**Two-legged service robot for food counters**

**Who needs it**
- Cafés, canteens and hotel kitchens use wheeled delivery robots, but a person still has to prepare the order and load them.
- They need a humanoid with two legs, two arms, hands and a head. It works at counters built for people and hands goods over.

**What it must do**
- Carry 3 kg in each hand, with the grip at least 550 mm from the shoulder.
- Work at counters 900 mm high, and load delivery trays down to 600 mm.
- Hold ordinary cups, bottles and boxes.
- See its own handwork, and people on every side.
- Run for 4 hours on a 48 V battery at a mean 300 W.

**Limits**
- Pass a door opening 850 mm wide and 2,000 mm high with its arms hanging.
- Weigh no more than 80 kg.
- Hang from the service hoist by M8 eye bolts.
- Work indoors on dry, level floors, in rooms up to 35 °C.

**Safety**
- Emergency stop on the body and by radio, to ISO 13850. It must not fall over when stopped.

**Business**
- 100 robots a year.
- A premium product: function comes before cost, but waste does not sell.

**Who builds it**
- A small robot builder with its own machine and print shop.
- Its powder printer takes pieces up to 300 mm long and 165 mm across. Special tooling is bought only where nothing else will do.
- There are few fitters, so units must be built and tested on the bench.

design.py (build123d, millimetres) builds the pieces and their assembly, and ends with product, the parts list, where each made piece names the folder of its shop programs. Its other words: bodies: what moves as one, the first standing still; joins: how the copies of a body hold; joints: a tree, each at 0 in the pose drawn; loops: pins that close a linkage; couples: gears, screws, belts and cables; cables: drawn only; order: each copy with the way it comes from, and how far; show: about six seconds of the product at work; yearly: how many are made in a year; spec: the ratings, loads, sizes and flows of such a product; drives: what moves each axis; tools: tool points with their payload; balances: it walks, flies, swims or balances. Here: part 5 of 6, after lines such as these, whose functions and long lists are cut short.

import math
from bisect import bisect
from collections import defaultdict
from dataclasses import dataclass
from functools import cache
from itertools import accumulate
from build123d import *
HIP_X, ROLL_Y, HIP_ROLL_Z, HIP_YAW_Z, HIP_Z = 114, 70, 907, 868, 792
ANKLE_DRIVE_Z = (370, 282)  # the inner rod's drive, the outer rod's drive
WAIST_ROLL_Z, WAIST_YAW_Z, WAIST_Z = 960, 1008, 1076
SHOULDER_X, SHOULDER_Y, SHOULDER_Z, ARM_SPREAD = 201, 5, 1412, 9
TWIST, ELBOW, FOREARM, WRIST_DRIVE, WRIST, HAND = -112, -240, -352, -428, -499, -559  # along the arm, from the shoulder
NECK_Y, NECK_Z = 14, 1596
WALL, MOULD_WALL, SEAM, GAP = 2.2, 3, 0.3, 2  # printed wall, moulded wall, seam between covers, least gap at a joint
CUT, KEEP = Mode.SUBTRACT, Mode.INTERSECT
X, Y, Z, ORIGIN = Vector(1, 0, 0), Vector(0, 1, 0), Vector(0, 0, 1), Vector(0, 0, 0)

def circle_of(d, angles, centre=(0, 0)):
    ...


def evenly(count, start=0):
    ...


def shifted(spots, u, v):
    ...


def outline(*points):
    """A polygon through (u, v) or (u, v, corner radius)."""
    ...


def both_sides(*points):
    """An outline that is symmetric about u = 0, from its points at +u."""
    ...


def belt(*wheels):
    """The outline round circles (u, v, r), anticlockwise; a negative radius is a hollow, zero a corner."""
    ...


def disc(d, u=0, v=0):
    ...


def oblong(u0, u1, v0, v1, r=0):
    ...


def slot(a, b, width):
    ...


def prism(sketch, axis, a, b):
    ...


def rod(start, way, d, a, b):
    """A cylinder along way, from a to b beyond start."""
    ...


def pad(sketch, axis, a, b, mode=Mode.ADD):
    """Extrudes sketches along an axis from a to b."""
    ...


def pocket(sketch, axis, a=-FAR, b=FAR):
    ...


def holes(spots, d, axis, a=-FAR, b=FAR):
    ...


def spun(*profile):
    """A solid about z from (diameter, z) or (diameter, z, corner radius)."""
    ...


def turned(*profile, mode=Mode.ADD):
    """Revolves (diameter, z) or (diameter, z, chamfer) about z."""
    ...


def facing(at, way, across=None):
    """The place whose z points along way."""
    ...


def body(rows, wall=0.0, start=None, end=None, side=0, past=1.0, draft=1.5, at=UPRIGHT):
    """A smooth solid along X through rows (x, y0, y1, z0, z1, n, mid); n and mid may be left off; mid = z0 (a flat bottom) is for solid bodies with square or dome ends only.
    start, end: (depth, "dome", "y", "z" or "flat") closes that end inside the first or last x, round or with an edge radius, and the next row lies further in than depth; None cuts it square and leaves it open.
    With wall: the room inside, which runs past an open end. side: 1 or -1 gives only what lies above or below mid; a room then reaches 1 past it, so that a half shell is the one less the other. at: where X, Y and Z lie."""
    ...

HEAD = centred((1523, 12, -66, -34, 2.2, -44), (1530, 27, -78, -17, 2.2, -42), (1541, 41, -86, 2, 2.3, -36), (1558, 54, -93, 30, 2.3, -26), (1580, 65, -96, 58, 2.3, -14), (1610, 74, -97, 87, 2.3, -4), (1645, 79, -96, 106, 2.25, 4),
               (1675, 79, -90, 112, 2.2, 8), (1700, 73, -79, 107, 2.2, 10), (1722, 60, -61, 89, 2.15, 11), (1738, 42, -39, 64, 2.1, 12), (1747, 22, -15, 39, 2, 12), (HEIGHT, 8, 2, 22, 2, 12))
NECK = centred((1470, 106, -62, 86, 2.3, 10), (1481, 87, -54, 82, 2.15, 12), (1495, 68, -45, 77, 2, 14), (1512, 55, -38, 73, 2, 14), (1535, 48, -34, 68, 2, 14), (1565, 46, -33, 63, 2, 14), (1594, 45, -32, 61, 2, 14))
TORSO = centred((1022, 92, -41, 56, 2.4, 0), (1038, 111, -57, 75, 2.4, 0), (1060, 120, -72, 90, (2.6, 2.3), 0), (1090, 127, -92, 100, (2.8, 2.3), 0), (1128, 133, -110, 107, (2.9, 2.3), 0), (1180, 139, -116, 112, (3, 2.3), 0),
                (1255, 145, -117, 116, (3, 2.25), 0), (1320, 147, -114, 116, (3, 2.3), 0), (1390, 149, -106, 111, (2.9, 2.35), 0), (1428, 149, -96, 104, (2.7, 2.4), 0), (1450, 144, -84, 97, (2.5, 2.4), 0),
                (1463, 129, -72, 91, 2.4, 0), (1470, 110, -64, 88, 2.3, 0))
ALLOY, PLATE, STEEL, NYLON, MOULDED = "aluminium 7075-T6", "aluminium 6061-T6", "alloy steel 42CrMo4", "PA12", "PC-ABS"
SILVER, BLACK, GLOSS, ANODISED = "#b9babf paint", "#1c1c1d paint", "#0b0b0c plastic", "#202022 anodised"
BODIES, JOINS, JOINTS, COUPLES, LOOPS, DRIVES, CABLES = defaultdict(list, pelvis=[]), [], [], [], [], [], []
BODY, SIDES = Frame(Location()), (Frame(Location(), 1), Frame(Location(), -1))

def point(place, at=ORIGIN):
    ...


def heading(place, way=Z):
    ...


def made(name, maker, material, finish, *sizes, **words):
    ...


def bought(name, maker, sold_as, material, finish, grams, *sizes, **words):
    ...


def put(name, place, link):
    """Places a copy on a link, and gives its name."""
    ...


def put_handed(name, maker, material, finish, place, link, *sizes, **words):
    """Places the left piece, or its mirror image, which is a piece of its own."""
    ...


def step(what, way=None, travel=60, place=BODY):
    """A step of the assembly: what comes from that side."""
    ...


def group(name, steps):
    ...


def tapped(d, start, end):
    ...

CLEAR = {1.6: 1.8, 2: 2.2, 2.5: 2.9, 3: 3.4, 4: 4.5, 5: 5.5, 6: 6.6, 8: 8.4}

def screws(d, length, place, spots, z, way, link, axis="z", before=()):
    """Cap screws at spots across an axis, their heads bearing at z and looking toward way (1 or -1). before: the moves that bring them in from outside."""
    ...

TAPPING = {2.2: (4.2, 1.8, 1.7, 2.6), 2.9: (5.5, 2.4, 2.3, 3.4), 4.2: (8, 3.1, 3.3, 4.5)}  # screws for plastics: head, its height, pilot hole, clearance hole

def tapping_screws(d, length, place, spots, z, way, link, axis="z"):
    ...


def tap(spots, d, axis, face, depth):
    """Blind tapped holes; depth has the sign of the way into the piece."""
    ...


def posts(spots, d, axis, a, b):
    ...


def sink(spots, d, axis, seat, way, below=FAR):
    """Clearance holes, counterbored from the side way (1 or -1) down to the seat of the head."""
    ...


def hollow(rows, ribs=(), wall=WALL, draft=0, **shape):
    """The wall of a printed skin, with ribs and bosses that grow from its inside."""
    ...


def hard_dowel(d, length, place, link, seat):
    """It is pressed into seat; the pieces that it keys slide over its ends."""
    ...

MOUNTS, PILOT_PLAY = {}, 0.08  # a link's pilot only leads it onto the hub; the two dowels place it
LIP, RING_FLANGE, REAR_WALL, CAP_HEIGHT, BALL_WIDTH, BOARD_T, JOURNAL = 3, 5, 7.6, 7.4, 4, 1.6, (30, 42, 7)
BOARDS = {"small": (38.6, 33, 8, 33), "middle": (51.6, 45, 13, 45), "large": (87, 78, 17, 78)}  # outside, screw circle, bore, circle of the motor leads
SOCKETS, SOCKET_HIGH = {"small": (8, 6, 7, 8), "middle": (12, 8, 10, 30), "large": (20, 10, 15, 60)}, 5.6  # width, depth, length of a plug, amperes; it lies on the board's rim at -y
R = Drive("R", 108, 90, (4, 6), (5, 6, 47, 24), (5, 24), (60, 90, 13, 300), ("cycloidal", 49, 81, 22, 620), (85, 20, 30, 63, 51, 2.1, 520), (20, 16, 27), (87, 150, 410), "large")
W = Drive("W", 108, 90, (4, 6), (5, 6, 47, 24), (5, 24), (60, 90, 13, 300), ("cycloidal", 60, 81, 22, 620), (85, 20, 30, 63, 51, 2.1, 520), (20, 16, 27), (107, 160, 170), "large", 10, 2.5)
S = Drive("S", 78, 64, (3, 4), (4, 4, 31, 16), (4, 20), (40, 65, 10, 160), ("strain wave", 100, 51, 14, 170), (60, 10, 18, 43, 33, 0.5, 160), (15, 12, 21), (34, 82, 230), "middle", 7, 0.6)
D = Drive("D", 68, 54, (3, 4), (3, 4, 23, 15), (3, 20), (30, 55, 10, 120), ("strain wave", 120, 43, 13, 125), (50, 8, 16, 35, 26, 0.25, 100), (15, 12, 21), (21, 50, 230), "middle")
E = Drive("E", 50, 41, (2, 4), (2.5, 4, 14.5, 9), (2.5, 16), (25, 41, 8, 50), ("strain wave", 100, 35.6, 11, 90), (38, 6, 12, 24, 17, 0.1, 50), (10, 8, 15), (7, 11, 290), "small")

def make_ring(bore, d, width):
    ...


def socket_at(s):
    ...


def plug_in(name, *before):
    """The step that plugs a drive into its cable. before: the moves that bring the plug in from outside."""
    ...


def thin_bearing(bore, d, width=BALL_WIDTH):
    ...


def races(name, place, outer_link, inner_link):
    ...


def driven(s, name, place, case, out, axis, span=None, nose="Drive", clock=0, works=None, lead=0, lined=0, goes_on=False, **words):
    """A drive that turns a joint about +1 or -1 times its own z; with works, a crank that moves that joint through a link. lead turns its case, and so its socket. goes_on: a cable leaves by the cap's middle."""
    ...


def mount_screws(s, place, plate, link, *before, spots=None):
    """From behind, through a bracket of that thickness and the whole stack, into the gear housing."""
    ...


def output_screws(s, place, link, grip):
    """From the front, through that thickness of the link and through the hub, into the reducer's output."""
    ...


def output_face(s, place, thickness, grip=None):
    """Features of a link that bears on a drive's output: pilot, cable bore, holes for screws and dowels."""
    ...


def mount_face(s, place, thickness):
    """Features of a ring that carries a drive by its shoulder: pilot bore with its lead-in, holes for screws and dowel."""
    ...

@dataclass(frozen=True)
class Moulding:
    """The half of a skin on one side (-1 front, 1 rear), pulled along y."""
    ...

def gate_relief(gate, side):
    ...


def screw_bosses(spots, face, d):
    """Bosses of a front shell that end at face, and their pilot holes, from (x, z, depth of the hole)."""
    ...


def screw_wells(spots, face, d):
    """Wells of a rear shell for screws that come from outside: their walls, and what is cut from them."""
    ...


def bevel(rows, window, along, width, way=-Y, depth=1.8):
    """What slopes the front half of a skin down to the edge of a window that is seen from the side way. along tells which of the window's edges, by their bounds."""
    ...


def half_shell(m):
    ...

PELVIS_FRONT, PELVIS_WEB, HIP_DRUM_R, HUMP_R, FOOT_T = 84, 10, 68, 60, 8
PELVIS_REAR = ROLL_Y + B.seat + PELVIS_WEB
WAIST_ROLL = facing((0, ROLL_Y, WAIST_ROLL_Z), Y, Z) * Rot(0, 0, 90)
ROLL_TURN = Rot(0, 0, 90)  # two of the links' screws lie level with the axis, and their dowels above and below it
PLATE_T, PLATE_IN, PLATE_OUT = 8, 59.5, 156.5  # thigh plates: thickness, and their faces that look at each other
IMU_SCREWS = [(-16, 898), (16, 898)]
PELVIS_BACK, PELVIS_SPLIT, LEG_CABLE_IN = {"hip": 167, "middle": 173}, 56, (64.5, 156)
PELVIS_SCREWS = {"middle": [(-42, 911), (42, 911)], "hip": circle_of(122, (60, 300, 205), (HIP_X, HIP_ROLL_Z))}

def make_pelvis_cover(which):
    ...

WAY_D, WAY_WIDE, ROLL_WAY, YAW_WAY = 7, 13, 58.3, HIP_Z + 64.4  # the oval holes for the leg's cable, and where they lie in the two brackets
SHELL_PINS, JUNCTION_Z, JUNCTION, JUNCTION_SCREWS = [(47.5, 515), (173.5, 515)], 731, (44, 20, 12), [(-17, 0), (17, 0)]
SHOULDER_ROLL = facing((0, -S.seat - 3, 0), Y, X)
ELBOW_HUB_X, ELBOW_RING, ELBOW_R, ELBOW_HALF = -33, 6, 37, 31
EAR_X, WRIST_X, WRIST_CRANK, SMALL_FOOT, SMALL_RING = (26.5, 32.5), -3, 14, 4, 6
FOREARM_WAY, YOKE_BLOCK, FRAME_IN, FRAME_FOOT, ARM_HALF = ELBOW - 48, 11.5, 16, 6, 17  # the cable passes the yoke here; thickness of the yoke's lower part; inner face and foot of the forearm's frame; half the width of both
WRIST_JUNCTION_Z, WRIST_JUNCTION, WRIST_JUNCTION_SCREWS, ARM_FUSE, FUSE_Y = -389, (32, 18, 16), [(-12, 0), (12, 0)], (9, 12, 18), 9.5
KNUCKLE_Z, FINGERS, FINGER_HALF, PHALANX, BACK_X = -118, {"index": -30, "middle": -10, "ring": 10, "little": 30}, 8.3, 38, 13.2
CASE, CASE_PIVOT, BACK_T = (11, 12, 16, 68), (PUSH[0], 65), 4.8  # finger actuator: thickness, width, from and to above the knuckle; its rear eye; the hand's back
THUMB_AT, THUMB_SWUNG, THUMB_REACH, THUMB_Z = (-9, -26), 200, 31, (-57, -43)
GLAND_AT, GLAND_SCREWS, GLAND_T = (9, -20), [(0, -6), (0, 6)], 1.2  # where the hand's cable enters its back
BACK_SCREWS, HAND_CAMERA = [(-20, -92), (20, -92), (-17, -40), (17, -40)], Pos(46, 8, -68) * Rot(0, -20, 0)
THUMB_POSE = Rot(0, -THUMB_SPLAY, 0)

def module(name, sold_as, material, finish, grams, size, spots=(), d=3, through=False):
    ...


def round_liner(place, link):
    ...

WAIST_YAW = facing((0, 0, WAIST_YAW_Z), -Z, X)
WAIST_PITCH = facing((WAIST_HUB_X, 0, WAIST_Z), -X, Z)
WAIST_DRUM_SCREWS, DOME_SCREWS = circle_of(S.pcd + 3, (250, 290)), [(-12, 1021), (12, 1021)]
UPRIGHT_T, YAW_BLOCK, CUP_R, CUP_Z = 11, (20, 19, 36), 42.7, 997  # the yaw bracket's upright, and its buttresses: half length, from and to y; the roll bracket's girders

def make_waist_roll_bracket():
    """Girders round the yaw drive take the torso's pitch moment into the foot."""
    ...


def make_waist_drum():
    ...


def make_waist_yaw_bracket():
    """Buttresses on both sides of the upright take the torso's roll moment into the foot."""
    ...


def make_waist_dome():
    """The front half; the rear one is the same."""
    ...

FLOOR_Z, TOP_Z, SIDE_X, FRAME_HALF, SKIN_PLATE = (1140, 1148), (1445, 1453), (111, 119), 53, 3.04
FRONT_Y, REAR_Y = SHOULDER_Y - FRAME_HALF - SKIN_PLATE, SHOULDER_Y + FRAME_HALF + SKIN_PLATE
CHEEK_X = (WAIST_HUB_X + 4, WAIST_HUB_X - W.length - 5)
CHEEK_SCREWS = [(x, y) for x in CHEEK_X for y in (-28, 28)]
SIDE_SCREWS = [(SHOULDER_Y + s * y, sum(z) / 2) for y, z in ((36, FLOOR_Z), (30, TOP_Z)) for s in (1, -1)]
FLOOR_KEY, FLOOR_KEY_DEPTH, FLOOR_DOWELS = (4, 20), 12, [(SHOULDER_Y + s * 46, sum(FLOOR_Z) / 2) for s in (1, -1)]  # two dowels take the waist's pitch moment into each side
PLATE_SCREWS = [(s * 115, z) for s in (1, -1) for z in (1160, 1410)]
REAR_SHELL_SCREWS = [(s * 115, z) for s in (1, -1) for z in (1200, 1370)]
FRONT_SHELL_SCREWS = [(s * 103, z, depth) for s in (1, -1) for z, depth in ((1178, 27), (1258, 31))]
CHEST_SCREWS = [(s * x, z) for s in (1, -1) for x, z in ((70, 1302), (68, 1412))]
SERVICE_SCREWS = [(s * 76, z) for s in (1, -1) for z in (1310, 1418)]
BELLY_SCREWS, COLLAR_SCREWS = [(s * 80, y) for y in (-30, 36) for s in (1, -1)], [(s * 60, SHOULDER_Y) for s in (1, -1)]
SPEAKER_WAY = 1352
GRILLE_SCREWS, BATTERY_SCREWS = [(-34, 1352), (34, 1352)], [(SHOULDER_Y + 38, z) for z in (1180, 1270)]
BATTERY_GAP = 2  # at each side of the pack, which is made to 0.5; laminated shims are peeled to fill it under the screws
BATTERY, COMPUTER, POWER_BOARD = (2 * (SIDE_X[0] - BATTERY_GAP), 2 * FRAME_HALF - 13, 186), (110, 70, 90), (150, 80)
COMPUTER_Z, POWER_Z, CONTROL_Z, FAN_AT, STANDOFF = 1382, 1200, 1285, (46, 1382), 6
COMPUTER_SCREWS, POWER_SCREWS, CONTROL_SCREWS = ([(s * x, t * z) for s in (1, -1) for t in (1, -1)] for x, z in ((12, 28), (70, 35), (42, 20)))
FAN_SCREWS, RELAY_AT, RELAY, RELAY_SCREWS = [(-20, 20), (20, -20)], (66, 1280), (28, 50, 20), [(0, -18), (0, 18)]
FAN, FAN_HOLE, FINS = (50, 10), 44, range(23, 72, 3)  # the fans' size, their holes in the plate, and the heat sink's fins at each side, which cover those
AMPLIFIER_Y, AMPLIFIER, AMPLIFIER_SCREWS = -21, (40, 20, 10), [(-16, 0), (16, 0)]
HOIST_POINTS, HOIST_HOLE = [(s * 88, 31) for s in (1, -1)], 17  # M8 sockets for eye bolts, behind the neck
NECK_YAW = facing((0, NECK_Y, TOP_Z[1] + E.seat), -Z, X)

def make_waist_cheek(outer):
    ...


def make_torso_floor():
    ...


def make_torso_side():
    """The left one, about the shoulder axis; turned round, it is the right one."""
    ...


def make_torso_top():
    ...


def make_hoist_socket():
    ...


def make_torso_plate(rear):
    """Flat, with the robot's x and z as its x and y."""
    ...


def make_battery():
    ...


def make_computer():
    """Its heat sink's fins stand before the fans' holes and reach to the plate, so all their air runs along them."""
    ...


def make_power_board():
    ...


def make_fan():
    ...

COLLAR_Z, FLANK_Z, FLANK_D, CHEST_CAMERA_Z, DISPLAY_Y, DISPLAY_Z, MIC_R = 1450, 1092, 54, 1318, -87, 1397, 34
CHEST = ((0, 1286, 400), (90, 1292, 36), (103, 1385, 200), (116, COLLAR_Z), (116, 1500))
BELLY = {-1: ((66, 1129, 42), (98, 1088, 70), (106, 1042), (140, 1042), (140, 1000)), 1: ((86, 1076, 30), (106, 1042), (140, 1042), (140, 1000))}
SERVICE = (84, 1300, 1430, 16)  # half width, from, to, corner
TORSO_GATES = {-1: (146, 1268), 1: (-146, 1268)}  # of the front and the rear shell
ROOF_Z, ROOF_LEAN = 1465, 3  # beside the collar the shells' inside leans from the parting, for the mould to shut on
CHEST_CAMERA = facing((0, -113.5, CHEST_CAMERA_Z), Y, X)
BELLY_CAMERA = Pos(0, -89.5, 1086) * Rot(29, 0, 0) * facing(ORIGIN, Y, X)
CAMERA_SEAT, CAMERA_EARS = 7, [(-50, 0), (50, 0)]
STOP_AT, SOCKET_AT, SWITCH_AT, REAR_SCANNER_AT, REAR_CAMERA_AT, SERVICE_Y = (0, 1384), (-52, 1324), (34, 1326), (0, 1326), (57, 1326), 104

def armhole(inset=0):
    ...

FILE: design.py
def inset_by(points, u, v):
    return both_sides(*[(max(p[0] - u, 0), p[1] + v, *p[2:]) for p in points])


def torso_moulding(side):
    notches = [prism(sketch, "x", *span) for sketch in (armhole(), disc(FLANK_D + 2 * SEAM, 0, FLANK_Z)) for span in ((112, 170), (-170, -112))] + [gate_relief(TORSO_GATES[-side], side)]
    belly = prism(both_sides(*BELLY[side]), "y", -150, 150)
    roof = prism(outline((-side * 2, ROOF_Z), (side * 120, ROOF_Z - 122 * math.tan(math.radians(ROOF_LEAN))), (side * 120, 1500), (-side * 2, 1500)), "x", -150, 150)
    if side < 0:
        bevels = [bevel(TORSO, both_sides(*CHEST), lambda edge: edge.max.Y < COLLAR_Z - 30, 13), bevel(TORSO, both_sides(*BELLY[side]), lambda edge: edge.min.Y > 1085, 9),
                  *[bevel(TORSO, (armhole() & oblong(-70, -16, 1270, 1436)).faces()[0], lambda edge: edge.min.X < -17 and edge.min.Y < 1435, 7, X * s) for s in (1, -1)]]
        bosses, pilots = screw_bosses(FRONT_SHELL_SCREWS, [FRONT_Y] * 4, 4.2)
        return Moulding(TORSO, side, [*bevels, prism(both_sides(*CHEST), "y", -150, 150), belly], notches, [*bosses, roof], pilots, gate=TORSO_GATES[side])
    bosses, wells = screw_wells(REAR_SHELL_SCREWS, REAR_Y, 4)
    return Moulding(TORSO, side, [prism(both_sides(*CHEST[3:]), "y", -150, 150), belly, prism(oblong(-SERVICE[0], *SERVICE), "y", 50, 150), *wells], notches, [*bosses, roof], gate=TORSO_GATES[side])


def make_torso_shell(side):
    return half_shell(torso_moulding(side))


def torso_skin(ribs, **shape):
    return hollow(TORSO, ribs, MOULD_WALL, 1.5, **shape)

def camera_seat(place):
    """The rib round a depth camera's window, with two posts for its screws."""
    return [place * prism(slot((-34, 0), (34, 0), 36), "z", -6, CAMERA_SEAT), *[place * p for p in posts(CAMERA_EARS, 6.5, "z", -2, CAMERA_SEAT + 6)]]


def camera_window(place):
    add(place * Solid.make_loft([(Pos(0, 0, z) * slot((-31, 0), (31, 0), w)).outer_wire() for z, w in ((-3, 36), (CAMERA_SEAT - 2, 25))], True), mode=CUT)
    add(place * prism(slot((-30, 0), (30, 0), 19), "z", 0, 12), mode=CUT)
    add(place * prism(oblong(-45.3, 45.3, -13, 13), "z", CAMERA_SEAT, 30), mode=CUT)
    for hole in posts(CAMERA_EARS, TAPPING[2.2][2], "z", CAMERA_SEAT + 0.5, 20):
        add(place * hole, mode=CUT)


def make_depth_camera():
    with BuildPart() as camera:
        pad(slot((-32.5, 0), (32.5, 0), 25), "z", 0, 20)
        pad(slot(*CAMERA_EARS, 9), "z", 6, 8)
        holes(CAMERA_EARS, TAPPING[2.2][3], "z")
        holes([(-25, 0), (-8, 0), (25, 0)], 9, "z", 0, 1)  # lenses
    return camera.part


def make_camera_glass():
    with BuildPart() as glass:
        pad(slot((-31, 0), (31, 0), 24), "z", -1, 0)
    return glass.part


def make_chest_panel():
    ribs = [*posts(CHEST_SCREWS, 8, "y", -130, FRONT_Y), *camera_seat(CHEST_CAMERA), prism(disc(2 * MIC_R + 10, 0, DISPLAY_Z), "y", -130, DISPLAY_Y)]
    with BuildPart() as panel:
        add(torso_skin(ribs, side=-1))
        pad(inset_by((*CHEST[:3], (CHEST[3][0], COLLAR_Z - SEAM)), SEAM, SEAM), "y", -150, 0, KEEP)
        camera_window(CHEST_CAMERA)
        tap(CHEST_SCREWS, TAPPING[2.9][2], "y", FRONT_Y, -12)
        pocket(oblong(-26.2, 26.2, DISPLAY_Z - 9.2, DISPLAY_Z + 9.2, 2), "y")
        holes(circle_of(2 * MIC_R, evenly(6, 30), (0, DISPLAY_Z)), 1.8, "y")
    return panel.part


def make_chest_display():
    """The display stands on the round board that carries the six microphones."""
    with BuildPart() as display:
        pad(disc(2 * MIC_R + 8), "z", -1.6, 0)
        pad(oblong(-26, 26, -9, 9, 2), "z", 0, 15.5)
    return display.part


def make_collar():
    with BuildPart() as collar:
        add(torso_skin([*posts(COLLAR_SCREWS, 8, "z", TOP_Z[1], 1480), prism(oblong(-150, 150, -150, 150), "z", 1467.5, 1480)]))
        pad(oblong(SEAM - CHEST[3][0], CHEST[3][0] - SEAM, COLLAR_Z + 0.1, 1500), "y", -150, 150, KEEP)
        pocket(oblong(-121, 121, SHOULDER_Y - 42, SHOULDER_Y + 42), "z", 1440, TOP_Z[1])
        pocket(slot((-14, NECK_Y), (14, NECK_Y), E.od + 14), "z")
        holes(HOIST_POINTS, HOIST_HOLE, "z")
        tap(COLLAR_SCREWS, TAPPING[2.9][2], "z", TOP_Z[1], 11)
    return collar.part


def make_belly_cover(side):
    spots = [p for p in BELLY_SCREWS if p[1] * side > 0]
    ribs = [*posts(spots, 9, "z", 1000, FLOOR_Z[0]), prism(oblong(-150, 150, -150, 150), "z", 1000, TORSO[0][0] + WALL), *(camera_seat(BELLY_CAMERA) if side < 0 else [])]
    with BuildPart() as cover:
        add(torso_skin(ribs, side=side))
        add(prism(inset_by(BELLY[side], SEAM, -SEAM), "y", -150, 150).fuse(*posts(spots, 10, "z", 1030, FLOOR_Z[0] + 1)), mode=KEEP)
        pocket(oblong(-49, 49, 990, 1060 if side < 0 else 1046, 30 if side < 0 else 16), "y")  # the arch over the waist dome
        tap(spots, TAPPING[2.9][2], "z", FLOOR_Z[0], -12)
        if side < 0:
            camera_window(BELLY_CAMERA)
    return cover.part


def make_grille():
    spots = [(y + SHOULDER_Y, z) for y, z in GRILLE_SCREWS]
    rows = [(7 * (k + row % 2 / 2), 1286 + 6.5 * row) for row in range(14) for k in range(-7, 7)]
    vents = [p for p in rows if math.dist(p, (0, max(p[1], 1318))) < 35 + (p[1] > 1335) * 5 and math.dist(p, (SHOULDER_Y, SHOULDER_Z)) > 46 and min(math.dist(p, q) for q in spots) > 7.5]
    with BuildPart() as grille:
        add(torso_skin(posts(spots, 9, "x", SIDE_X[1], 170)))
        pad(armhole(SEAM), "x", SIDE_X[1], 170, KEEP)
        holes([(SHOULDER_Y, SHOULDER_Z)], S.od + 2, "x")
        holes(vents, 3.6, "x", 125, 160)
        sink(spots, 3, "x", SIDE_X[1] + 4, 1)
    return grille.part


FLANK_X = 128


def make_flank_bezel():
    with BuildPart() as bezel:
        turned((14.1, -14), (20, -14), (20, -9), (FLANK_D - 4, -7), (FLANK_D - 4, -10), (FLANK_D + 0.5, -10), (FLANK_D + 0.5, 1, 1.2), (FLANK_D - 7, 1), (24, -3.5), (14.1, -3.5))
    return bezel.part


def make_wide_camera():
    with BuildPart() as camera:
        add(spun((0, -14), (14, -14), (14, 0), (11, 0), (11, 2.5, 2.4), (0, 2.5)))
    return camera.part


def make_speaker():
    with BuildPart() as speaker:
        turned((0, 0), (24, 0), (24, 4), (40, 8), (40, 10), (36, 10), (12, 6), (0, 7))
    return speaker.part


def fan_ducts(wall=0):
    half = FAN[0] / 2 - wall
    return [oblong(s * FAN_AT[0] - half, s * FAN_AT[0] + half, FAN_AT[1] - half, FAN_AT[1] + half, 5 - wall) for s in (1, -1)]


def make_service_panel():
    """The fans draw fresh air in by the belly's arch and the armpits, past the battery and through the heat sink; two ducts lead it out to the slots."""
    ducts = [prism(outer - inner, "y", REAR_Y + FAN[1] + SEAM, 130) for outer, inner in zip(fan_ducts(), fan_ducts(1.6))]
    flats = [prism(disc(44, *STOP_AT), "y", SERVICE_Y - 3, 130), prism(oblong(-70, 70, 1307, 1345, 8), "y", SERVICE_Y - 3, 130)]
    with BuildPart() as panel:
        add(torso_skin([*posts(SERVICE_SCREWS, 8, "y", REAR_Y, 130), *flats, *ducts], side=1))
        pad(oblong(SEAM - SERVICE[0], SERVICE[0] - SEAM, SERVICE[1] + SEAM, SERVICE[2] - SEAM, SERVICE[3]), "y", 50, 150, KEEP)
        pocket([disc(41, *STOP_AT), oblong(-67.5, 67.5, 1309.5, 1342.5, 6)], "y", SERVICE_Y, 130)
        for at, d in ((STOP_AT, 22.3), (SOCKET_AT, 16.2), (SWITCH_AT, 12.2), (REAR_CAMERA_AT, 14.1)):
            holes([at], d, "y")
        pocket(oblong(-20.1, 20.1, REAR_SCANNER_AT[1] - 13.1, REAR_SCANNER_AT[1] + 13.1), "y")
        pocket([slot((s * 28, z), (s * 64, z), 4) for s in (1, -1) for z in range(1361, 1408, 7)], "y")
        tap(SERVICE_SCREWS, TAPPING[2.9][2], "y", REAR_Y, 12)
    return panel.part


def make_stop_button():
    with BuildPart() as button:
        turned((0, -30), (22, -30), (22, 0), (29, 0), (29, 7), (20, 7), (20, 14), (38, 14), (38, 22, 3), (0, 22))
    return button.part


def make_charge_socket():
    with BuildPart() as socket:
        turned((0, -18), (16, -18), (16, 0), (20, 0), (20, 3), (16, 3), (16, 8), (13, 8), (13, 0), (0, 0))
    return socket.part


def make_power_switch():
    with BuildPart() as switch:
        turned((0, -18), (12, -18), (12, 0), (15, 0), (15, 2, 0.6), (9, 2), (9, 2.8), (0, 2.8))
    return switch.part


def make_panel_nut(d):
    with BuildPart() as nut:
        pad(outline(*circle_of(d + 9, evenly(6))), "z", -3, 0)
        holes([(0, 0)], d, "z")
    return nut.part


# ---------------------------------------------------------------- neck and head
NECK_RING, NECK_WALL, VISOR_Y, JAW_Z, HEAD_PLATE_Y = 5.5, 2, -46, 1652, (45, 52)
NECK_PITCH = facing((NECK_RING / 2 + E.seat, NECK_Y, NECK_Z), -X, Z)
HEAD_X = NECK_RING / 2 + E.seat
SKULL_SCREWS, JAW_SCREWS = [(-16, 1680), (16, 1680)], [(-16, 1638), (16, 1638)]
FACE_SCREWS, SCANNER_SCREWS, SCANNER = [(-30, 1632), (-30, 1646)], [(-50, 1676), (-36, 1676)], (40, 26, 30)
JAW = ((-70, 1500), (130, 1500), (130, JAW_Z + 3), (-36, JAW_Z - 4, 24), (VISOR_Y + 3, 1590, 100), (VISOR_Y + 1.5, 1579), (-70, 1579))
HUB_Z, HUB, HUB_SCREWS, VISOR_RIM = 1659, (40, 28, 10), [(-16, 0), (16, 0)], (7, 0.8)  # the head's controller; width and height of the bead round the visor
VISOR_Z, VISOR_LIP = 1526, 1.2  # its lower edge, and the thickness there
EAR_LIGHT, LED_X, CHIN_CAMERA = ((-30, 1606), (0, 1639)), 65, facing((0, -82, 1541), -Y, X)


def make_neck_bracket():
    z = NECK_YAW.position.Z
    with BuildPart() as bracket:
        pad(disc(30, 0, NECK_Y), "z", z, z + SMALL_FOOT)
        pad(belt((NECK_Y, NECK_Z, E.od / 2), (NECK_Y - 15, z + SMALL_FOOT, 0), (NECK_Y + 15, z + SMALL_FOOT, 0)), "x", -NECK_RING / 2, NECK_RING / 2)
        output_face(E, NECK_YAW, SMALL_FOOT)
        mount_face(E, NECK_PITCH, NECK_RING)
        pocket(oblong(NECK_Y - 4, NECK_Y + 4, z + SMALL_FOOT, z + 44, 3.5), "x")  # cable way
        holes([(0, NECK_Y)], E.link_bore, "z", z, z + SMALL_FOOT + 4)
    return bracket.part


def make_head_frame():
    with BuildPart() as frame:
        pad(belt((NECK_Y, NECK_Z, 15), (HEAD_PLATE_Y[1], 1628, 0), (HEAD_PLATE_Y[1], 1690, 0), (-50, 1684, 6), (-30, 1630, 7)), "x", HEAD_X, HEAD_X + SMALL_FOOT)
        pad(oblong(-24, HEAD_X, 1628, 1690), "y", *HEAD_PLATE_Y)
        output_face(E, NECK_PITCH, SMALL_FOOT)
        pocket(oblong(-18, 34, 1630, 1676, 10), "x", HEAD_X, HEAD_X + SMALL_FOOT)
        holes(FACE_SCREWS + SCANNER_SCREWS, CLEAR[3], "x", HEAD_X, HEAD_X + SMALL_FOOT)
        holes(SKULL_SCREWS + JAW_SCREWS, 3, "y", *HEAD_PLATE_Y)
        holes(shifted(HUB_SCREWS, 0, HUB_Z), 2.5, "y", *HEAD_PLATE_Y)
    return frame.part


def head_room():
    return body(HEAD[:-1], WALL, draft=0, past=0)


@cache
def head_skin():
    with BuildPart() as skin:
        add(body(HEAD, draft=0))
        add(head_room().cut(*posts(SKULL_SCREWS + JAW_SCREWS, 9.5, "y", HEAD_PLATE_Y[1], 130)), mode=CUT)
        pocket(oblong(-100, 100, 1500, 1760), "y", -120, VISOR_Y)
        sink(SKULL_SCREWS + JAW_SCREWS, 3, "y", HEAD_PLATE_Y[1] + 4, 1, 5)
    return skin.part


def make_skull():
    with BuildPart() as skull:
        add(head_skin())
        pocket(outline(*JAW), "x")
    return skull.part


def make_jaw():
    with BuildPart() as jaw:
        add(head_skin())
        add(Pos(0, 0.1, -SEAM) * prism(outline(*JAW), "x", -100, 100), mode=KEEP)
        pocket(slot((0, NECK_Y - 8), (0, NECK_Y + 4), 98), "z", 1500, 1612)  # round the neck
        holes([(0, VISOR_Y + 2)], 19, "z", 1500, VISOR_Z)  # a blunt edge under the chin
        pocket(slot(*EAR_LIGHT, 10.1), "x")
    return jaw.part


def make_ear_light():
    """A light guide, with a flat back for its strip of LEDs."""
    with BuildPart() as light:
        add(body(HEAD, draft=0))
        pad(slot(*EAR_LIGHT, 10), "x", LED_X, 100, KEEP)
    return light.part


def make_ear_leds():
    with BuildPart() as strip:
        pad(slot(*EAR_LIGHT, 8), "x", -1, 1)
    return strip.part


def visor_room():
    """It ends upright, so that the lower edge is blunt."""
    room = head_room().split(Plane.XY.offset(VISOR_Z + VISOR_LIP))
    return room.fuse(Solid.extrude(room.faces().sort_by(Axis.Z)[0], -Z * 5))


def visor_cuts():
    """All behind its rim, its lower edge, and the hole for the chin camera."""
    return [prism(oblong(-100, 100, 1500, 1760), "y", VISOR_Y, 130), prism(oblong(-100, 100, 1500, VISOR_Z), "y", -130, 130), CHIN_CAMERA * rod(ORIGIN, Z, 14.1, -30, 30)]


def visor_outside():
    """Its bead runs out toward the chin."""
    width, high = VISOR_RIM
    return body(HEAD, draft=0).fuse(body(HEAD, -high, draft=0, past=0) & prism(outline((VISOR_Y - width, 1564), (VISOR_Y - 1.5, 1552), (VISOR_Y + 2, 1551), (VISOR_Y + 2, 1746), (VISOR_Y - width, 1746)), "x", -100, 100))


def make_visor():
    with BuildPart() as visor:
        add(visor_outside())
        for cutter in (visor_room(), *visor_cuts()):
            add(cutter, mode=CUT)
    return visor.part


def make_face_display():
    with BuildPart() as display:
        pad(disc(120, 0, -30), "z", 1604, 1658)
        pad(oblong(-44, 44, -100, 0), "z", 1600, 1700, KEEP)
        holes([(0, -30)], 114, "z")
        pad(oblong(HEAD_X - 8, HEAD_X, -82, -24), "z", 1626, 1652)  # its carrier
        holes(FACE_SCREWS, 3, "x", 0, 40)
    return display.part


def make_neck_sleeve():
    with BuildPart() as sleeve:
        add(hollow(NECK, wall=NECK_WALL))
        holes(HOIST_POINTS, HOIST_HOLE, "z")
    return sleeve.part


def wide_camera(place, seat, link):
    camera = put(bought("Wide camera", make_wide_camera, "wide-angle camera module, 190 degrees, USB, 5 V 1 W", "aluminium, glass", GLOSS, 6), place, link)
    JOINS.append([camera, seat, "glue"])
    return camera


def scanner(place, link):
    return put(module("Scanner", "solid-state 3D laser scanner, USB data, 12 V 3 W", "aluminium, glass", GLOSS, 50, SCANNER[::-1], [(-7, 0), (7, 0)]), place, link)


def head():
    yaw_at, pitch_at = BODY * NECK_YAW, BODY * NECK_PITCH
    steps = [driven(E, "neck yaw", yaw_at, "torso", "neck", -1, (-60, 60), lined=SMALL_FOOT), driven(E, "neck pitch", pitch_at, "neck", "head", -1, (-25, 25), lead=-90, lined=SMALL_FOOT)]
    bracket = put(made("Neck bracket", make_neck_bracket, ALLOY, ANODISED), BODY, "neck")
    frame = put(made("Head frame", make_head_frame, PLATE, ANODISED), BODY, "head")
    skull, jaw = put(made("Skull", make_skull, NYLON, BLACK), BODY, "head"), put(made("Jaw trim", make_jaw, NYLON, SILVER), BODY, "head")
    lights = [put_handed("Ear light", make_ear_light, NYLON, "#5fe6dc plastic", side, "head") for side in SIDES]
    leds = [put(bought("Ear LED strip", make_ear_leds, "LED strip, 4 RGB LEDs, 5 V 0.4 W", "FR4", "white", 1.5), BODY * Pos(s * (LED_X - 1), 0, 0), "head") for s in (1, -1)]
    visor = put(made("Visor", make_visor, "PC", GLOSS), BODY, "head")
    display = put(bought("Face display", make_face_display, "flexible OLED display 90 x 54 on a curved carrier, 5 V 2 W", "polyimide, plastic", GLOSS, 32, threads=[tapped(3, (HEAD_X, *p), (HEAD_X - 8, *p)) for p in FACE_SCREWS]), BODY, "head")
    eye = scanner(BODY * facing((HEAD_X, -43, SCANNER_SCREWS[0][1]), -X, Y), "head")
    hub = put(module("Head controller", "display and sensor hub, 12 V in, 12 V and 5 V 2 A out, display port, two USB ports, single-pair gigabit Ethernet", "FR4, aluminium", ANODISED, 22, HUB, HUB_SCREWS, 2.5, True),
              BODY * facing((0, HEAD_PLATE_Y[0], HUB_Z), -Y, X), "head")
    chin = wide_camera(BODY * CHIN_CAMERA, visor, "head")
    sleeve = put(made("Neck sleeve", make_neck_sleeve, "rubber CR", "#202021 plastic"), BODY, "torso")
    # The visor lies on foam tape all round, which also holds the tips of the jaw, and peels off for service. The sleeve is soft: chin and nape press it in as the head nods; it is drawn stiff
    JOINS.extend([[visor, skull, "glue"], [visor, jaw, "glue"], [sleeve, "Collar-1", "glue"], *[[light, other, "glue"] for light, strip in zip(lights, leds) for other in (jaw, strip)]])
    steps += [group("jaw", [step(jaw), step(lights[0], X, 20), step(lights[1], -X, 20), step(leds[0], -X, 20), step(leds[1], X, 20)]), group("visor", [step(visor), step(chin, -Y, 30)]),
              step("@neck yaw drive"), step(bracket, Z), output_screws(E, yaw_at, "neck", SMALL_FOOT), step("@neck pitch drive", X), mount_screws(E, pitch_at, NECK_RING, "neck"), plug_in("neck pitch"), step(frame, X), output_screws(E, pitch_at, "head", SMALL_FOOT),
              step(hub, -Y), screws(2.5, 16, BODY, shifted(HUB_SCREWS, 0, HUB_Z), HEAD_PLATE_Y[0] - HUB[2], -1, "head", "y"), step([display, eye], -Y), screws(3, 10, BODY, FACE_SCREWS + SCANNER_SCREWS, HEAD_X + SMALL_FOOT, 1, "head", "x"),
              step(sleeve, -Z, 190), step(skull, Y, 180), step("@jaw", Y, 180), screws(3, 10, BODY, SKULL_SCREWS + JAW_SCREWS, HEAD_PLATE_Y[1] + 4, 1, "head", "y"), step("@visor", -Y)]
    return [group("head", steps), step("@head", Z, 80), mount_screws(E, yaw_at, TOP_Z[1] - TOP_Z[0], "torso", -Z * 90), plug_in("neck yaw", Y * 120)]


def waist():
    roll_at, yaw_at, pitch_at = BODY * (WAIST_ROLL * ROLL_TURN), BODY * WAIST_YAW, BODY * WAIST_PITCH
    steps = [driven(W, "waist roll", roll_at, "pelvis", "waist", 1, (-15, 15), lead=120, lined=FOOT_T), driven(S, "waist yaw", yaw_at, "waist", "waist yoke", -1, (-90, 90), lined=FOOT_T),
             driven(W, "waist pitch", pitch_at, "waist yoke", "torso", -1, (-10, 30), "Journal", lead=180, lined=FOOT_T)]
    roll_bracket = put(made("Waist roll bracket", make_waist_roll_bracket, ALLOY, ANODISED), BODY, "waist")
    drum = put(made("Waist drum", make_waist_drum, NYLON, BLACK), BODY, "waist")
    yaw_bracket = put(made("Waist yaw bracket", make_waist_yaw_bracket, ALLOY, ANODISED), BODY, "waist yoke")
    domes = [put(made("Waist dome", make_waist_dome, NYLON, BLACK), BODY * Rot(0, 0, turn), "waist yoke") for turn in (0, 180)]
    cheeks = [put(made(f"Waist {name} cheek", make_waist_cheek, ALLOY, ANODISED, name == "drive"), BODY, "torso") for name in ("drive", "idler")]
    idler = races(thin_bearing(*JOURNAL), BODY * facing((CHEEK_X[1] + 4, 0, WAIST_Z), -X), "torso", "waist yoke")
    imu = put(module("Inertial sensor", "inertial measurement unit, 6 axes, CAN, 5 V", "aluminium", ANODISED, 12, (40, 12, 9), [(x, 0) for x, _ in IMU_SCREWS], 2.5, True), BODY * facing((0, PELVIS_REAR, IMU_SCREWS[0][1]), Y, X), "pelvis")
    JOINS.extend([[idler[0], cheeks[1], "press"], [idler[1], MOUNTS["waist pitch"][2], "press"]])
    return steps + [group("waist yoke", [step("@waist yaw drive"), step(yaw_bracket, Z), output_screws(S, yaw_at, "waist yoke", FOOT_T), step("@waist pitch drive", X, 110), mount_screws(W, pitch_at, UPRIGHT_T, "waist yoke"), plug_in("waist pitch"),
                                         step(domes[0], -Y), step(domes[1], Y), *[screws(3, 10, BODY, DOME_SCREWS, s * (YAW_BLOCK[2] + 3), s, "waist yoke", "y") for s in (1, -1)]]),
                    step(imu, Y), screws(2.5, 16, BODY, IMU_SCREWS, PELVIS_REAR + 9, 1, "pelvis", "y"), step("@waist roll drive", -Y, 110), mount_screws(W, roll_at, PELVIS_WEB, "pelvis"),
                    step(roll_bracket, -Y), output_screws(W, roll_at, "waist", FOOT_T),
                    step("@waist yoke", Z, 90), mount_screws(S, yaw_at, FOOT_T, "waist"), plug_in("waist yaw", -Z * 60), step(drum, -Z, 100), screws(3, 10, BODY, WAIST_DRUM_SCREWS, WAIST_YAW_Z - S.seat - FOOT_T - 3, -1, "waist"),
                    step(cheeks[0], X), output_screws(W, pitch_at, "torso", 8), group("idler cheek", [step(cheeks[1]), step(idler, X)]), step("@idler cheek", -X)]


def pelvis_middle():
    cover = put(made("Pelvis middle cover", make_pelvis_cover, NYLON, BLACK, "middle"), BODY, "pelvis")
    return [step(cover, Y), screws(3, 10, BODY, PELVIS_SCREWS["middle"], PELVIS_REAR + 4, 1, "pelvis", "y", [Y * 50])]


def depth_camera(place, cover):
    camera = put(bought("Depth camera", make_depth_camera, "stereo depth camera, USB 3, 5 V 3 W", "aluminium, glass", ANODISED, 70), BODY * place * Pos(0, 0, CAMERA_SEAT), "torso")
    glass = put(bought("Camera glass", make_camera_glass, "coated cover glass 86 x 24 x 1", "glass", GLOSS, 4.8), BODY * place * Pos(0, 0, CAMERA_SEAT - 2), "torso")
    JOINS.append([glass, cover, "glue"])
    return [step(cover), step(glass, -Z, 20, BODY * place), step(camera, Z, 30, BODY * place), tapping_screws(2.2, 6.5, BODY * place, CAMERA_EARS, CAMERA_SEAT + 8, 1, "torso")]


def torso_front():
    """The frame, and all that is fitted while its back is open."""
    floor = put(made("Torso floor", make_torso_floor, PLATE, "aluminium"), BODY, "torso")
    sides = [put(made("Torso side", make_torso_side, PLATE, ANODISED), (side * Pos(0, SHOULDER_Y, 0)).reversed, "torso") for side in SIDES]
    keys = [[hard_dowel(*FLOOR_KEY, side * facing((SIDE_X[0] - FLOOR_KEY_DEPTH, *p), X), "torso", floor) for p in FLOOR_DOWELS] for side in SIDES]
    top = put(made("Torso top", make_torso_top, PLATE, "aluminium"), BODY, "torso")
    plate = put(made("Torso front plate", make_torso_plate, PLATE, "aluminium", False), BODY * facing((0, FRONT_Y + SKIN_PLATE, 0), -Y, X), "torso")
    shell = put(made("Torso front shell", make_torso_shell, MOULDED, SILVER, -1, inside=GLOSS), BODY, "torso")
    panel = put(made("Chest panel", make_chest_panel, NYLON, "#0b0b0c paint"), BODY, "torso")
    display = put(bought("Chest display", make_chest_display, "OLED display 52 x 18 with six-microphone array, USB, 5 V 1 W", "FR4, glass", GLOSS, 26), BODY * facing((0, DISPLAY_Y, DISPLAY_Z), -Y, X), "torso")
    bellies = [put(made(f"Belly {name} cover", make_belly_cover, NYLON, BLACK, s), BODY, "torso") for name, s in (("front", -1), ("rear", 1))]
    collar = put(made("Collar", make_collar, "ASA", "#0b0b0c paint"), BODY, "torso")
    threads = [{**tapped(8, (0, 0, 0), (0, 0, -8)), "male": True}, tapped(8, (0, 0, 25), (0, 0, 10))]
    sockets = [put(bought("Hoist socket", make_hoist_socket, "hexagon standoff M8 x 25, male and female", "steel", "blackened steel", 26, threads=threads), BODY * Pos(*p, TOP_Z[1]), "torso") for p in HOIST_POINTS]
    amplifier = put(module("Audio amplifier", "stereo class D amplifier with USB audio input, 12 V 7 W, 2 x 3 W into 4 ohm", "FR4, aluminium", ANODISED, 15, AMPLIFIER, AMPLIFIER_SCREWS, 2.5, True), BODY * facing((0, AMPLIFIER_Y, TOP_Z[0]), -Z, X), "torso")
    JOINS.append([display, panel, "glue"])
    steps = [group("chest panel", [*depth_camera(CHEST_CAMERA, panel), step(display, Y, 30)]), group("belly cover", depth_camera(BELLY_CAMERA, bellies[0])),
             group("floor", [step(floor), step(keys[0], X, 20), step(keys[1], -X, 20)]), step("@floor", Z), screws(5, 12, BODY, CHEEK_SCREWS, FLOOR_Z[0] + 2.8, 1, "torso"), step(sides[0], X), step(top, -X, 30), step(sides[1], -X),
             *[screws(4, 12, side, SIDE_SCREWS, SIDE_X[0] + 3.5, 1, "torso", "x") for side in SIDES],
             step(amplifier, -Z, 30), screws(2.5, 16, BODY, shifted(AMPLIFIER_SCREWS, 0, AMPLIFIER_Y), TOP_Z[0] - AMPLIFIER[2], -1, "torso"), step(plate, -Y), screws(4, 12, BODY, PLATE_SCREWS, FRONT_Y, -1, "torso", "y"),
             step("@belly cover", -Y, 130), step(bellies[1], Y, 170), tapping_screws(2.9, 13, BODY, BELLY_SCREWS, FLOOR_Z[0] + 4, 1, "torso"), step(sockets, Z, 20), step(collar, Z), tapping_screws(2.9, 16, BODY, COLLAR_SCREWS, TOP_Z[0], -1, "torso")]
    later = []
    for side in SIDES:
        speaker = put(bought("Speaker", make_speaker, "loudspeaker 40, 4 ohm 3 W", "steel, paper", "black plastic", 18), side * facing((SIDE_X[1], 0, 1322), X), "torso")
        liner = round_liner(side * facing((SIDE_X[1] + 1 - YOKE_BLOCK, SHOULDER_Y, SPEAKER_WAY), X), "torso")
        grille = put_handed("Armpit grille", make_grille, NYLON, BLACK, side, "torso")
        flank = side * facing((FLANK_X, 0, FLANK_Z), X)
        bezel = put(made("Flank bezel", make_flank_bezel, NYLON, "#0b0b0c paint"), flank, "torso")
        JOINS.extend([[speaker, sides[side.hand < 0], "glue"], [liner, sides[side.hand < 0], "glue"], [bezel, shell, "glue"]])
        steps += [step(speaker, X, 30, side), step(liner, X, 30, side), step(grille, X, 50, side), screws(3, 10, side, shifted(GRILLE_SCREWS, SHOULDER_Y, 0), SIDE_X[1] + 4, 1, "torso", "x")]
        later += [step(bezel, X, 30, side), step(wide_camera(flank * Pos(0, 0, -3), bezel, "torso"), X, 30, side)]
    return steps + [step(shell, -Y, 130), tapping_screws(4.2, 16, BODY, [p[:2] for p in FRONT_SHELL_SCREWS], FRONT_Y + SKIN_PLATE, 1, "torso", "y"), *later,
                    step("@chest panel", -Y), tapping_screws(2.9, 13, BODY, CHEST_SCREWS, FRONT_Y + SKIN_PLATE, 1, "torso", "y")]

def torso_rear():
    inside, outside = (lambda x, z: BODY * facing((x, REAR_Y - SKIN_PLATE, z), -Y, X)), (lambda x, z, y=REAR_Y: BODY * facing((x, y, z), Y, -X))
    threads = [tapped(4, (s * BATTERY[0] / 2, *p), (s * (BATTERY[0] / 2 - 12), *p)) for s in (1, -1) for p in shifted(BATTERY_SCREWS, -SHOULDER_Y, -FLOOR_Z[1])]
    battery = put(bought("Battery", make_battery, "lithium-ion pack 13S5P 21700, 48 V 25 Ah, 150 A peak, with protection board, thermistors, fuse, precharge, contactor and an input for an on/off switch", "cells in an aluminium case", "dark grey plastic", 6200, threads=threads),
                  BODY * Pos(0, SHOULDER_Y, FLOOR_Z[1]), "torso")
    bought("Battery shim", make_ring, f"laminated shim washer 4.3 x 14 x 2.5, peeled to {BATTERY_GAP}", "aluminium", "aluminium", 0.8, 4.3, 14, BATTERY_GAP)
    shims = [put("Battery shim", side * facing((BATTERY[0] / 2, *p), X), "torso") for side in SIDES for p in BATTERY_SCREWS]
    plate = put(made("Torso rear plate", make_torso_plate, PLATE, "aluminium", True), BODY * facing((0, REAR_Y, 0), -Y, X), "torso")
    computer = put(bought("Computer", make_computer, "embedded AI computer, 275 TOPS, 64 GB, USB 3, GMSL2 and single-pair Ethernet ports, 48 V 60 W, with heat sink", "aluminium, FR4", ANODISED, 880, threads=[tapped(3, (*p, 0), (*p, 8)) for p in COMPUTER_SCREWS]), inside(0, COMPUTER_Z), "torso")
    control = put(module("Motion controller", "real-time motion controller, 6 CAN FD ports, a sensor port with 5 V, wireless stop, 48 V 8 W", "aluminium, FR4", ANODISED, 150, (96, 52, 20), CONTROL_SCREWS), outside(0, CONTROL_Z), "torso")
    relay = put(module("Safety relay", "safety relay with off-delay 2 s, force-guided contacts, 48 V", "PA6, FR4", "yellow plastic", 40, RELAY, RELAY_SCREWS), outside(*RELAY_AT), "torso")
    bought("Fan", make_fan, "fan 50 x 50 x 10, 12 V 1.2 W", "plastic", "black plastic", 16, threads=[tapped(3, (*p, 0), (*p, 10)) for p in FAN_SCREWS])
    fans = [put("Fan", BODY * facing((s * FAN_AT[0], REAR_Y + FAN[1], FAN_AT[1]), -Y, X), "torso") for s in (1, -1)]
    power_spots = shifted(POWER_SCREWS, 0, POWER_Z)
    bought("Standoff", make_ring, "round standoff M3 x 12, tapped through", "brass", "brass", 2, 3, 6, 2 * STANDOFF, threads=[tapped(3, (0, 0, 0), (0, 0, 2 * STANDOFF))])
    standoffs = [put("Standoff", outside(*p), "torso") for p in power_spots]
    power = put(made("Power board", make_power_board, "FR4", "green"), outside(0, POWER_Z, REAR_Y + 2 * STANDOFF), "torso")
    panel = put(made("Service panel", make_service_panel, NYLON, BLACK), BODY, "torso")
    fittings = []
    for name, maker, sold_as, finish, grams, at, d in (("Stop button", make_stop_button, "emergency stop button 22, twist release, two NC contacts, 48 V 3 A", "red plastic", 35, STOP_AT, 22),
                                                       ("Charge socket", make_charge_socket, "circular panel socket 16, 3 poles, keyed, 60 V 15 A", "nickel", 16, SOCKET_AT, 16),
                                                       ("Power switch", make_power_switch, "latching push button 12, on/off, 60 V 1 A", "nickel", 8, SWITCH_AT, 12)):
        thread = {"d": d, "pitch": 1}
        fitting = put(bought(name, maker, sold_as, "plastic, brass", finish, grams, threads=[{"male": True, **thread, "from": [0, 0, 0], "to": [0, 0, -12]}]), outside(*at, SERVICE_Y), "torso")
        nut = put(bought(f"Panel nut {d}", make_panel_nut, f"panel nut M{d} x 1", "brass", "nickel", d / 3, d, threads=[{"male": False, **thread, "from": [0, 0, 0], "to": [0, 0, -3]}]), outside(*at, SERVICE_Y - 3), "torso")
        fittings += [step(fitting, Y), step(nut, -Y)]
    eye = scanner(BODY * facing((SCANNER[0] / 2, SERVICE_Y - 13, REAR_SCANNER_AT[1]), -X, Y), "torso")
    camera = wide_camera(outside(*REAR_CAMERA_AT, SERVICE_Y + 1), panel, "torso")
    shell = put(made("Torso rear shell", make_torso_shell, MOULDED, SILVER, 1, inside=GLOSS), BODY, "torso")
    JOINS.append([eye, panel, "glue"])
    from_inside = lambda d, length, spots: screws(d, length, BODY, spots, REAR_Y - SKIN_PLATE, -1, "torso", "y")
    return [group("service panel", [step(panel), *fittings, step([eye, camera], Y, 40)]),
            group("rear plate", [step(plate), step([control, relay, *fans, *standoffs], Y),
                                 from_inside(3, 8, shifted(CONTROL_SCREWS, 0, CONTROL_Z) + shifted(RELAY_SCREWS, *RELAY_AT) + power_spots + [p for s in (1, -1) for p in shifted(FAN_SCREWS, s * FAN_AT[0], FAN_AT[1])]),
                                 step(power, Y), screws(3, 6, BODY, power_spots, REAR_Y + 2 * STANDOFF + BOARD_T, 1, "torso", "y"), step(computer, -Y),
                                 screws(3, 8, BODY, shifted(COMPUTER_SCREWS, 0, COMPUTER_Z), REAR_Y, 1, "torso", "y"), step("@service panel", Y), tapping_screws(2.9, 13, BODY, SERVICE_SCREWS, REAR_Y - SKIN_PLATE, -1, "torso", "y")]),
            step(battery, Y, 130), step(shims, Y, 30), *[screws(4, 20, side, BATTERY_SCREWS, SIDE_X[1], 1, "torso", "x") for side in SIDES],
            step("@rear plate", Y, 130), screws(4, 12, BODY, PLATE_SCREWS, REAR_Y, 1, "torso", "y"), step(shell, Y, 150), screws(4, 16, BODY, REAR_SHELL_SCREWS, REAR_Y + 3, 1, "torso", "y")]


# ---------------------------------------------------------------- cables
# In the limbs the PTFE cores run loose, so that they spread the twist of each joint over its whole shaft. They are threaded before their contacts go into the plugs, and are tied down on both sides of each joint; the ties are not drawn
# Cores: diameter, offset across and along the radius of a bend, colour. A twisted pair is drawn as one core.
LEG_CORES = ((3.2, -2.1, -0.35, "red"), (3.2, 2.1, -0.35, "black"), (1.8, 0, 1.05, "white"))  # 2 x 4 mm2, CAN
WAIST_CORES = ((2.2, -1.5, -0.5, "red"), (2.2, 1.5, -0.5, "black"), (1.8, 0, 0.85, "white"))  # 2 x 1.5 mm2, CAN; the ankles have the same
ARM_CORES = ((1.8, -0.9, 0, "red"), (1.8, 0.9, 0, "black"), (1.4, 0, 1.35, "white"))  # 2 x 1 mm2, CAN
NECK_CORES = ((1.3, -1.2, 0.4, "red"), (1.3, 1.2, 0.4, "black"), (1.4, 0, 1.25, "white"), (1.4, -0.8, -1, "blue"), (1.6, 0.7, -1, "yellow"))  # 2 x 0.5 mm2, CAN, Ethernet, 12 V


def on(link, place, *spots):
    return [(link, Vector(*point(place, spot))) for spot in spots]


def cable(d, *stretches, finish="black rubber", thickest=0):
    """A cable past corners (link, point), each rounded to three diameters: its own, or those of the thickest core beside it."""
    stops = [stop for stretch in stretches for stop in stretch]
    runs = [b - a for (_, a), (_, b) in zip(stops, stops[1:])]
    legs = [0, *(3 * max(d, thickest) * math.tan(math.radians(a.get_angle(b)) / 2) for a, b in zip(runs, runs[1:])), 0]
    fits = [min(1, 0.98 * run.length / max(a + b, 1e-6)) for run, a, b in zip(runs, legs, legs[1:])]
    through = [(*stops[0], runs[0])]
    for k, (link, here) in enumerate(stops[1:-1], 1):
        leg = legs[k] * min(fits[k - 1], fits[k])
        through += [(link, here + run.normalized() * leg * way, run) for run, way in ((runs[k - 1], -1), (runs[k], 1))][:1 + (leg > 0.2)]
    through.append((*stops[-1], runs[-1]))
    CABLES.append({"d": d, "finish": finish, "through": [[link, [round(v, 2) for v in at], [round(v, 4) for v in run.normalized()]] for link, at, run in through]})


def leads(d, apart, count, *stretches):
    """Wires side by side: plus, minus and, for a servo, the signal."""
    for k, colour in enumerate(("red", "black", "white")[:count]):
        cable(d, [(link, at + apart * d * (k - (count - 1) / 2)) for stretch in stretches for link, at in stretch], finish=f"{colour} plastic")


def loom(cores, *stretches):
    """Loose cores along one way; they lie side by side across each of its bends."""
    stops = [stop for stretch in stretches for stop in stretch]
    runs = [(b - a).normalized() for (_, a), (_, b) in zip(stops, stops[1:])]
    corners = list(zip(runs[:1] + runs, runs + runs[-1:]))
    bends = [a.cross(b).normalized() if a.cross(b).length > 0.2 else None for a, b in corners]
    last, frames = next(bend for bend in bends if bend), []
    for k, (a, b) in enumerate(corners):
        bend = next((bend for bend in bends[k:] if bend), last)
        last = bend * math.copysign(1, bend.dot(last))
        frames.append((last, last.cross(a + b) / (1 + a.dot(b))))
    for d, u, v, colour in cores:
        cable(d, [(link, at + across * u + outward * v) for (link, at), (across, outward) in zip(stops, frames)], finish=f"{colour} plastic", thickest=max(core[0] for core in cores))


def at_plug(name, *offsets):
    """Points about the back of a drive's outer plug: across it, away from it, along the drive."""
    s, place, _, case, *_ = MOUNTS[name]
    return on(case, place * socket_at(s), *[(x, -SOCKETS[s.board][2] - out, 3.4 + z) for x, out, z in offsets or [(0, 0, 0)]])


def from_inner_plug(name):
    """From a drive's inner plug to the middle of its cap."""
    s, place, _, case, *_ = MOUNTS[name]
    (_, deep, long, _), z = SOCKETS[s.board], s.board_z + BOARD_T + (2.4 if s.board == "large" else 2.9)
    return on(case, place, (0, 0.5 + deep + long - BOARDS[s.board][0] / 2, z), (0, 2 * (s.board == "large"), z))


def through_shaft(name):
    """And on, down its sleeve to the output."""
    s, place, _, _, out, _ = MOUNTS[name]
    return from_inner_plug(name) + on(out, place, (0, 0, s.hub_z))


def past_plugs(name, over_cap=True):
    """For a cable that no plug may break: over a drive's cap, and down its sleeve beside the other cores."""
    s, place, _, case, out, _ = MOUNTS[name]
    return on(case, place, *[(0, -s.barrel / 2 - 4, s.length + 1)] * over_cap, (0, 1.35, s.length + (1 if over_cap else 9))) + on(out, place, (0, 0, s.hub_z))


def from_power(x, z, *spots):
    return on("torso", BODY, (x, REAR_Y + 2 * STANDOFF + 9, z), *spots)


def waist_cables():
    loom(WAIST_CORES, from_power(0, 1163, (0, 82, 1128), (66, 46, 1121), (72, 16, 1108), (72, 0, 1094), (70, 0, WAIST_Z)), through_shaft("waist pitch")[::-1])
    loom(WAIST_CORES, at_plug("waist pitch", (0, -7, -2.2), (0, -7.5, -10)), on("waist yoke", BODY, (-29, 42, 1048), (-28, 20, 1026), (-24, 0, 1022.5), (0, 0, 1022.5)), through_shaft("waist yaw")[::-1])
    loom(WAIST_CORES, at_plug("waist yaw"), on("waist", BODY, (0, 47, 937.4), (0, 47, WAIST_ROLL_Z)), through_shaft("waist roll")[::-1])


def leg_cables(side):
    n, (x, y) = side.side, LEG_CABLE_IN
    hip, yoke, thigh, shin_link = (f"{n} {part}" for part in ("hip", "hip yoke", "thigh", "shin"))
    cable(7, on("torso", side, (40, REAR_Y + 2 * STANDOFF + 9, 1163), (40, 82, 1110), (26, 68, 1064), (26, 72, 1034)),  # in a braided sleeve; the loop over the pelvis lets the waist turn
          on("pelvis", side, (8, 128, 1034), (8, 128, 1100), (44, y, 1100), (x, y, 1000), (x, y, HIP_ROLL_Z + SOCKETS[R.board][0] / 2)))
    loom(LEG_CORES, through_shaft(f"{n} hip roll"), on(hip, side, (HIP_X, ROLL_WAY - 0.6, HIP_ROLL_Z), (HIP_X, ROLL_WAY - 0.6, 928)), at_plug(f"{n} hip yaw", (0, -3, -2.2)))
    loom(LEG_CORES, through_shaft(f"{n} hip yaw"), on(yoke, side, (HIP_X + 3.5, 0, YAW_WAY - 0.3), (94, 0, YAW_WAY - 0.3), (78, 0, HIP_Z + 55.5)), at_plug(f"{n} hip pitch", (0, -2.5, -2.2)))
    face, (long, high, deep) = PLATE_OUT + PLATE_T, JUNCTION
    loom(LEG_CORES, through_shaft(f"{n} hip pitch"), on(thigh, side, (face + 9, 0, HIP_Z), (face + 9, 0, JUNCTION_Z + high / 2)))
    loom(LEG_CORES, on(thigh, side, (face + 9, 14, JUNCTION_Z - high / 2), (face + 15, 33, 707)), at_plug(f"{n} knee crank"))
    loom(WAIST_CORES, on(thigh, side, (face + deep / 2, long / 2, JUNCTION_Z), (171, 44, 728), (173, 58, 680), (173, 58, 630), (170, 44, 592), (170, 0, 562), (168, -6, 545), (140, -6, 535), (140, 18, 508)),  # behind the knee it only slackens
         on(shin_link, side, (142, 22, 444), (143.6, 0, 428)), at_plug(f"{n} inner crank"))
    upper, lower = ANKLE_DRIVE_Z
    loom(WAIST_CORES, from_inner_plug(f"{n} inner crank"), on(shin_link, side, (153, 0, upper - 9), (153, -20, 344), (128, -44, 340), (88, -44, 336), (73, -26, 324), (72.4, 0, lower + 43)), at_plug(f"{n} outer crank"))


def arm_cables(side):
    n, top = side.side, side * Pos(SHOULDER_X, SHOULDER_Y, SHOULDER_Z)
    at = top * Rot(0, -ARM_SPREAD, 0)
    palm, forearm, lower, hand_link = at * Pos(WRIST_X, 0, HAND), f"{n} forearm", f"{n} lower forearm", f"{n} hand"
    cable(4.5, on("torso", side, (62, REAR_Y + 2 * STANDOFF + 9, 1237), (64, 83, 1245), (92, 82, 1254), (92, 72, 1356), (92, 40, 1356), (81.4, SHOULDER_Y, 1356)), at_plug(f"{n} shoulder pitch"))
    loom(ARM_CORES, through_shaft(f"{n} shoulder pitch"), on(f"{n} shoulder", top, (-36.5, 0, 0), (-36.5, 22, 0)), at_plug(f"{n} shoulder roll", (0, -1.5, -2.2)))
    loom(ARM_CORES, through_shaft(f"{n} shoulder roll"), on(f"{n} upper arm", at, (0, -49, 0), (0, -46.8, -51.4)), at_plug(f"{n} arm twist"))
    loom(ARM_CORES, through_shaft(f"{n} arm twist"), on(f"{n} elbow bracket", at, (0, 0, TWIST - 14), (24, 0, TWIST - 42), (24.5, 0, ELBOW + 46)), at_plug(f"{n} elbow", (0, 0, -1)))
    fuse = ELBOW_HUB_X + YOKE_BLOCK
    loom(ARM_CORES, through_shaft(f"{n} elbow"), on(forearm, at, (-38.5, 0, ELBOW), (-38.5, 0, FOREARM_WAY), (fuse + 9, 0, FOREARM_WAY), (fuse + 9, FUSE_Y - ARM_FUSE[0] / 2, FOREARM_WAY)))
    loom(ARM_CORES, on(forearm, at, (fuse + ARM_FUSE[2] - 4, FUSE_Y + ARM_FUSE[0] / 2, FOREARM_WAY - 1), (0, 23, FOREARM_WAY - 1.5)), at_plug(f"{n} forearm twist", (0, -2.8, 2.2)))
    z, (long, high, deep) = WRIST_JUNCTION_Z, WRIST_JUNCTION
    loom(ARM_CORES, through_shaft(f"{n} forearm twist"), on(lower, at, (0, 0, FOREARM - 14), (FRAME_IN - deep / 2, 0, z + high / 2)))
    cable(1.4, on("torso", side, (COMPUTER[0] / 2, -10, 1362), (74, 2, 1362)), past_plugs(f"{n} shoulder pitch"),  # the hand camera's micro-coax, in one length from the computer to the wrist's junction
          on(f"{n} shoulder", top, (-37, 0, 0), (-37, SHOULDER_ROLL.position.Y + S.length + 1, 0)), past_plugs(f"{n} shoulder roll")[1:],
          on(f"{n} upper arm", at, (0, -49, 0), (0, -47, TWIST + D.length + 1)), past_plugs(f"{n} arm twist")[1:],
          on(f"{n} elbow bracket", at, (0, 0, TWIST - 12), (26.6, 0, TWIST - 42), (26.6, 0, ELBOW + 44)), past_plugs(f"{n} elbow"),
          on(forearm, at, (-39.6, 0, ELBOW), (-39.6, 0, FOREARM_WAY)), past_plugs(f"{n} forearm twist", False),
          on(lower, at, (0, 0, FOREARM - 12), (FRAME_IN - deep / 2, 4, z + high / 2)), finish="blue plastic")
    cable(3, on(lower, at, (FRAME_IN - deep, 0, z), (-25.1, 0, z)), at_plug(f"{n} wrist crank"))
    cable(3, on(lower, at, (FRAME_IN - deep, 7, z - 4), (-10, 10, z - 6), (-10, 25, WRIST_DRIVE + 10), (-21, 23, WRIST + 48), (-21, -18, WRIST + 47), (-2, -18, WRIST + 47), (-2, 14, WRIST + 47)),  # a loop for the wrist's pitch
          on(f"{n} wrist", at, (WRIST_X, 23, WRIST + 42)), at_plug(f"{n} wrist deviation"))
    for x, loop in ((1, on(hand_link, palm, (48, 26, 8), (40, *GLAND_AT), (8, *GLAND_AT))), (5, on(hand_link, palm, (52, 42, 0), (54, 40, -28)) + on(hand_link, palm * HAND_CAMERA, (6, 30, 17)))):
        cable(3, on(lower, at, (x + 1, long / 2, z - 5), (x, 48, z - 5), (4 - 4 * x, 52, WRIST + 70), (26 + x, 46, WRIST + 24)), loop)
    outward, along = Vector(heading(palm, X)), Vector(heading(palm, Z))
    for y in FINGERS.values():
        leads(0.9, outward, 3, on(hand_link, palm, (6.5, math.copysign(9, y), -45.8), (6.5, y, -47.2), (6.5, y, KNUCKLE_Z + CASE[3] - 0.3)))
    thumb = palm * Pos(*THUMB_AT, 0) * Rot(0, 0, THUMB_SWUNG)
    leads(0.9, along, 3, on(hand_link, palm, (5, -9, -45), (5, -17.5, -46.7), (-2, -17.5, -46.7), (-4.5, -20, THUMB_Z[0] - 1)))
    leads(0.9, along, 3, on(hand_link, palm, (6, -9, -45), (6, -16.5, -46.7), (-8, -16.5, -46.7)), on(f"{n} thumb swing", thumb, (6, -11, -47), (16, -16, -60)), on(f"{n} thumb curl", thumb * Pos(THUMB_REACH, 0, sum(THUMB_Z) / 2) * THUMB_POSE, (-13, 0, -14), (-5.5, 0, -14)))
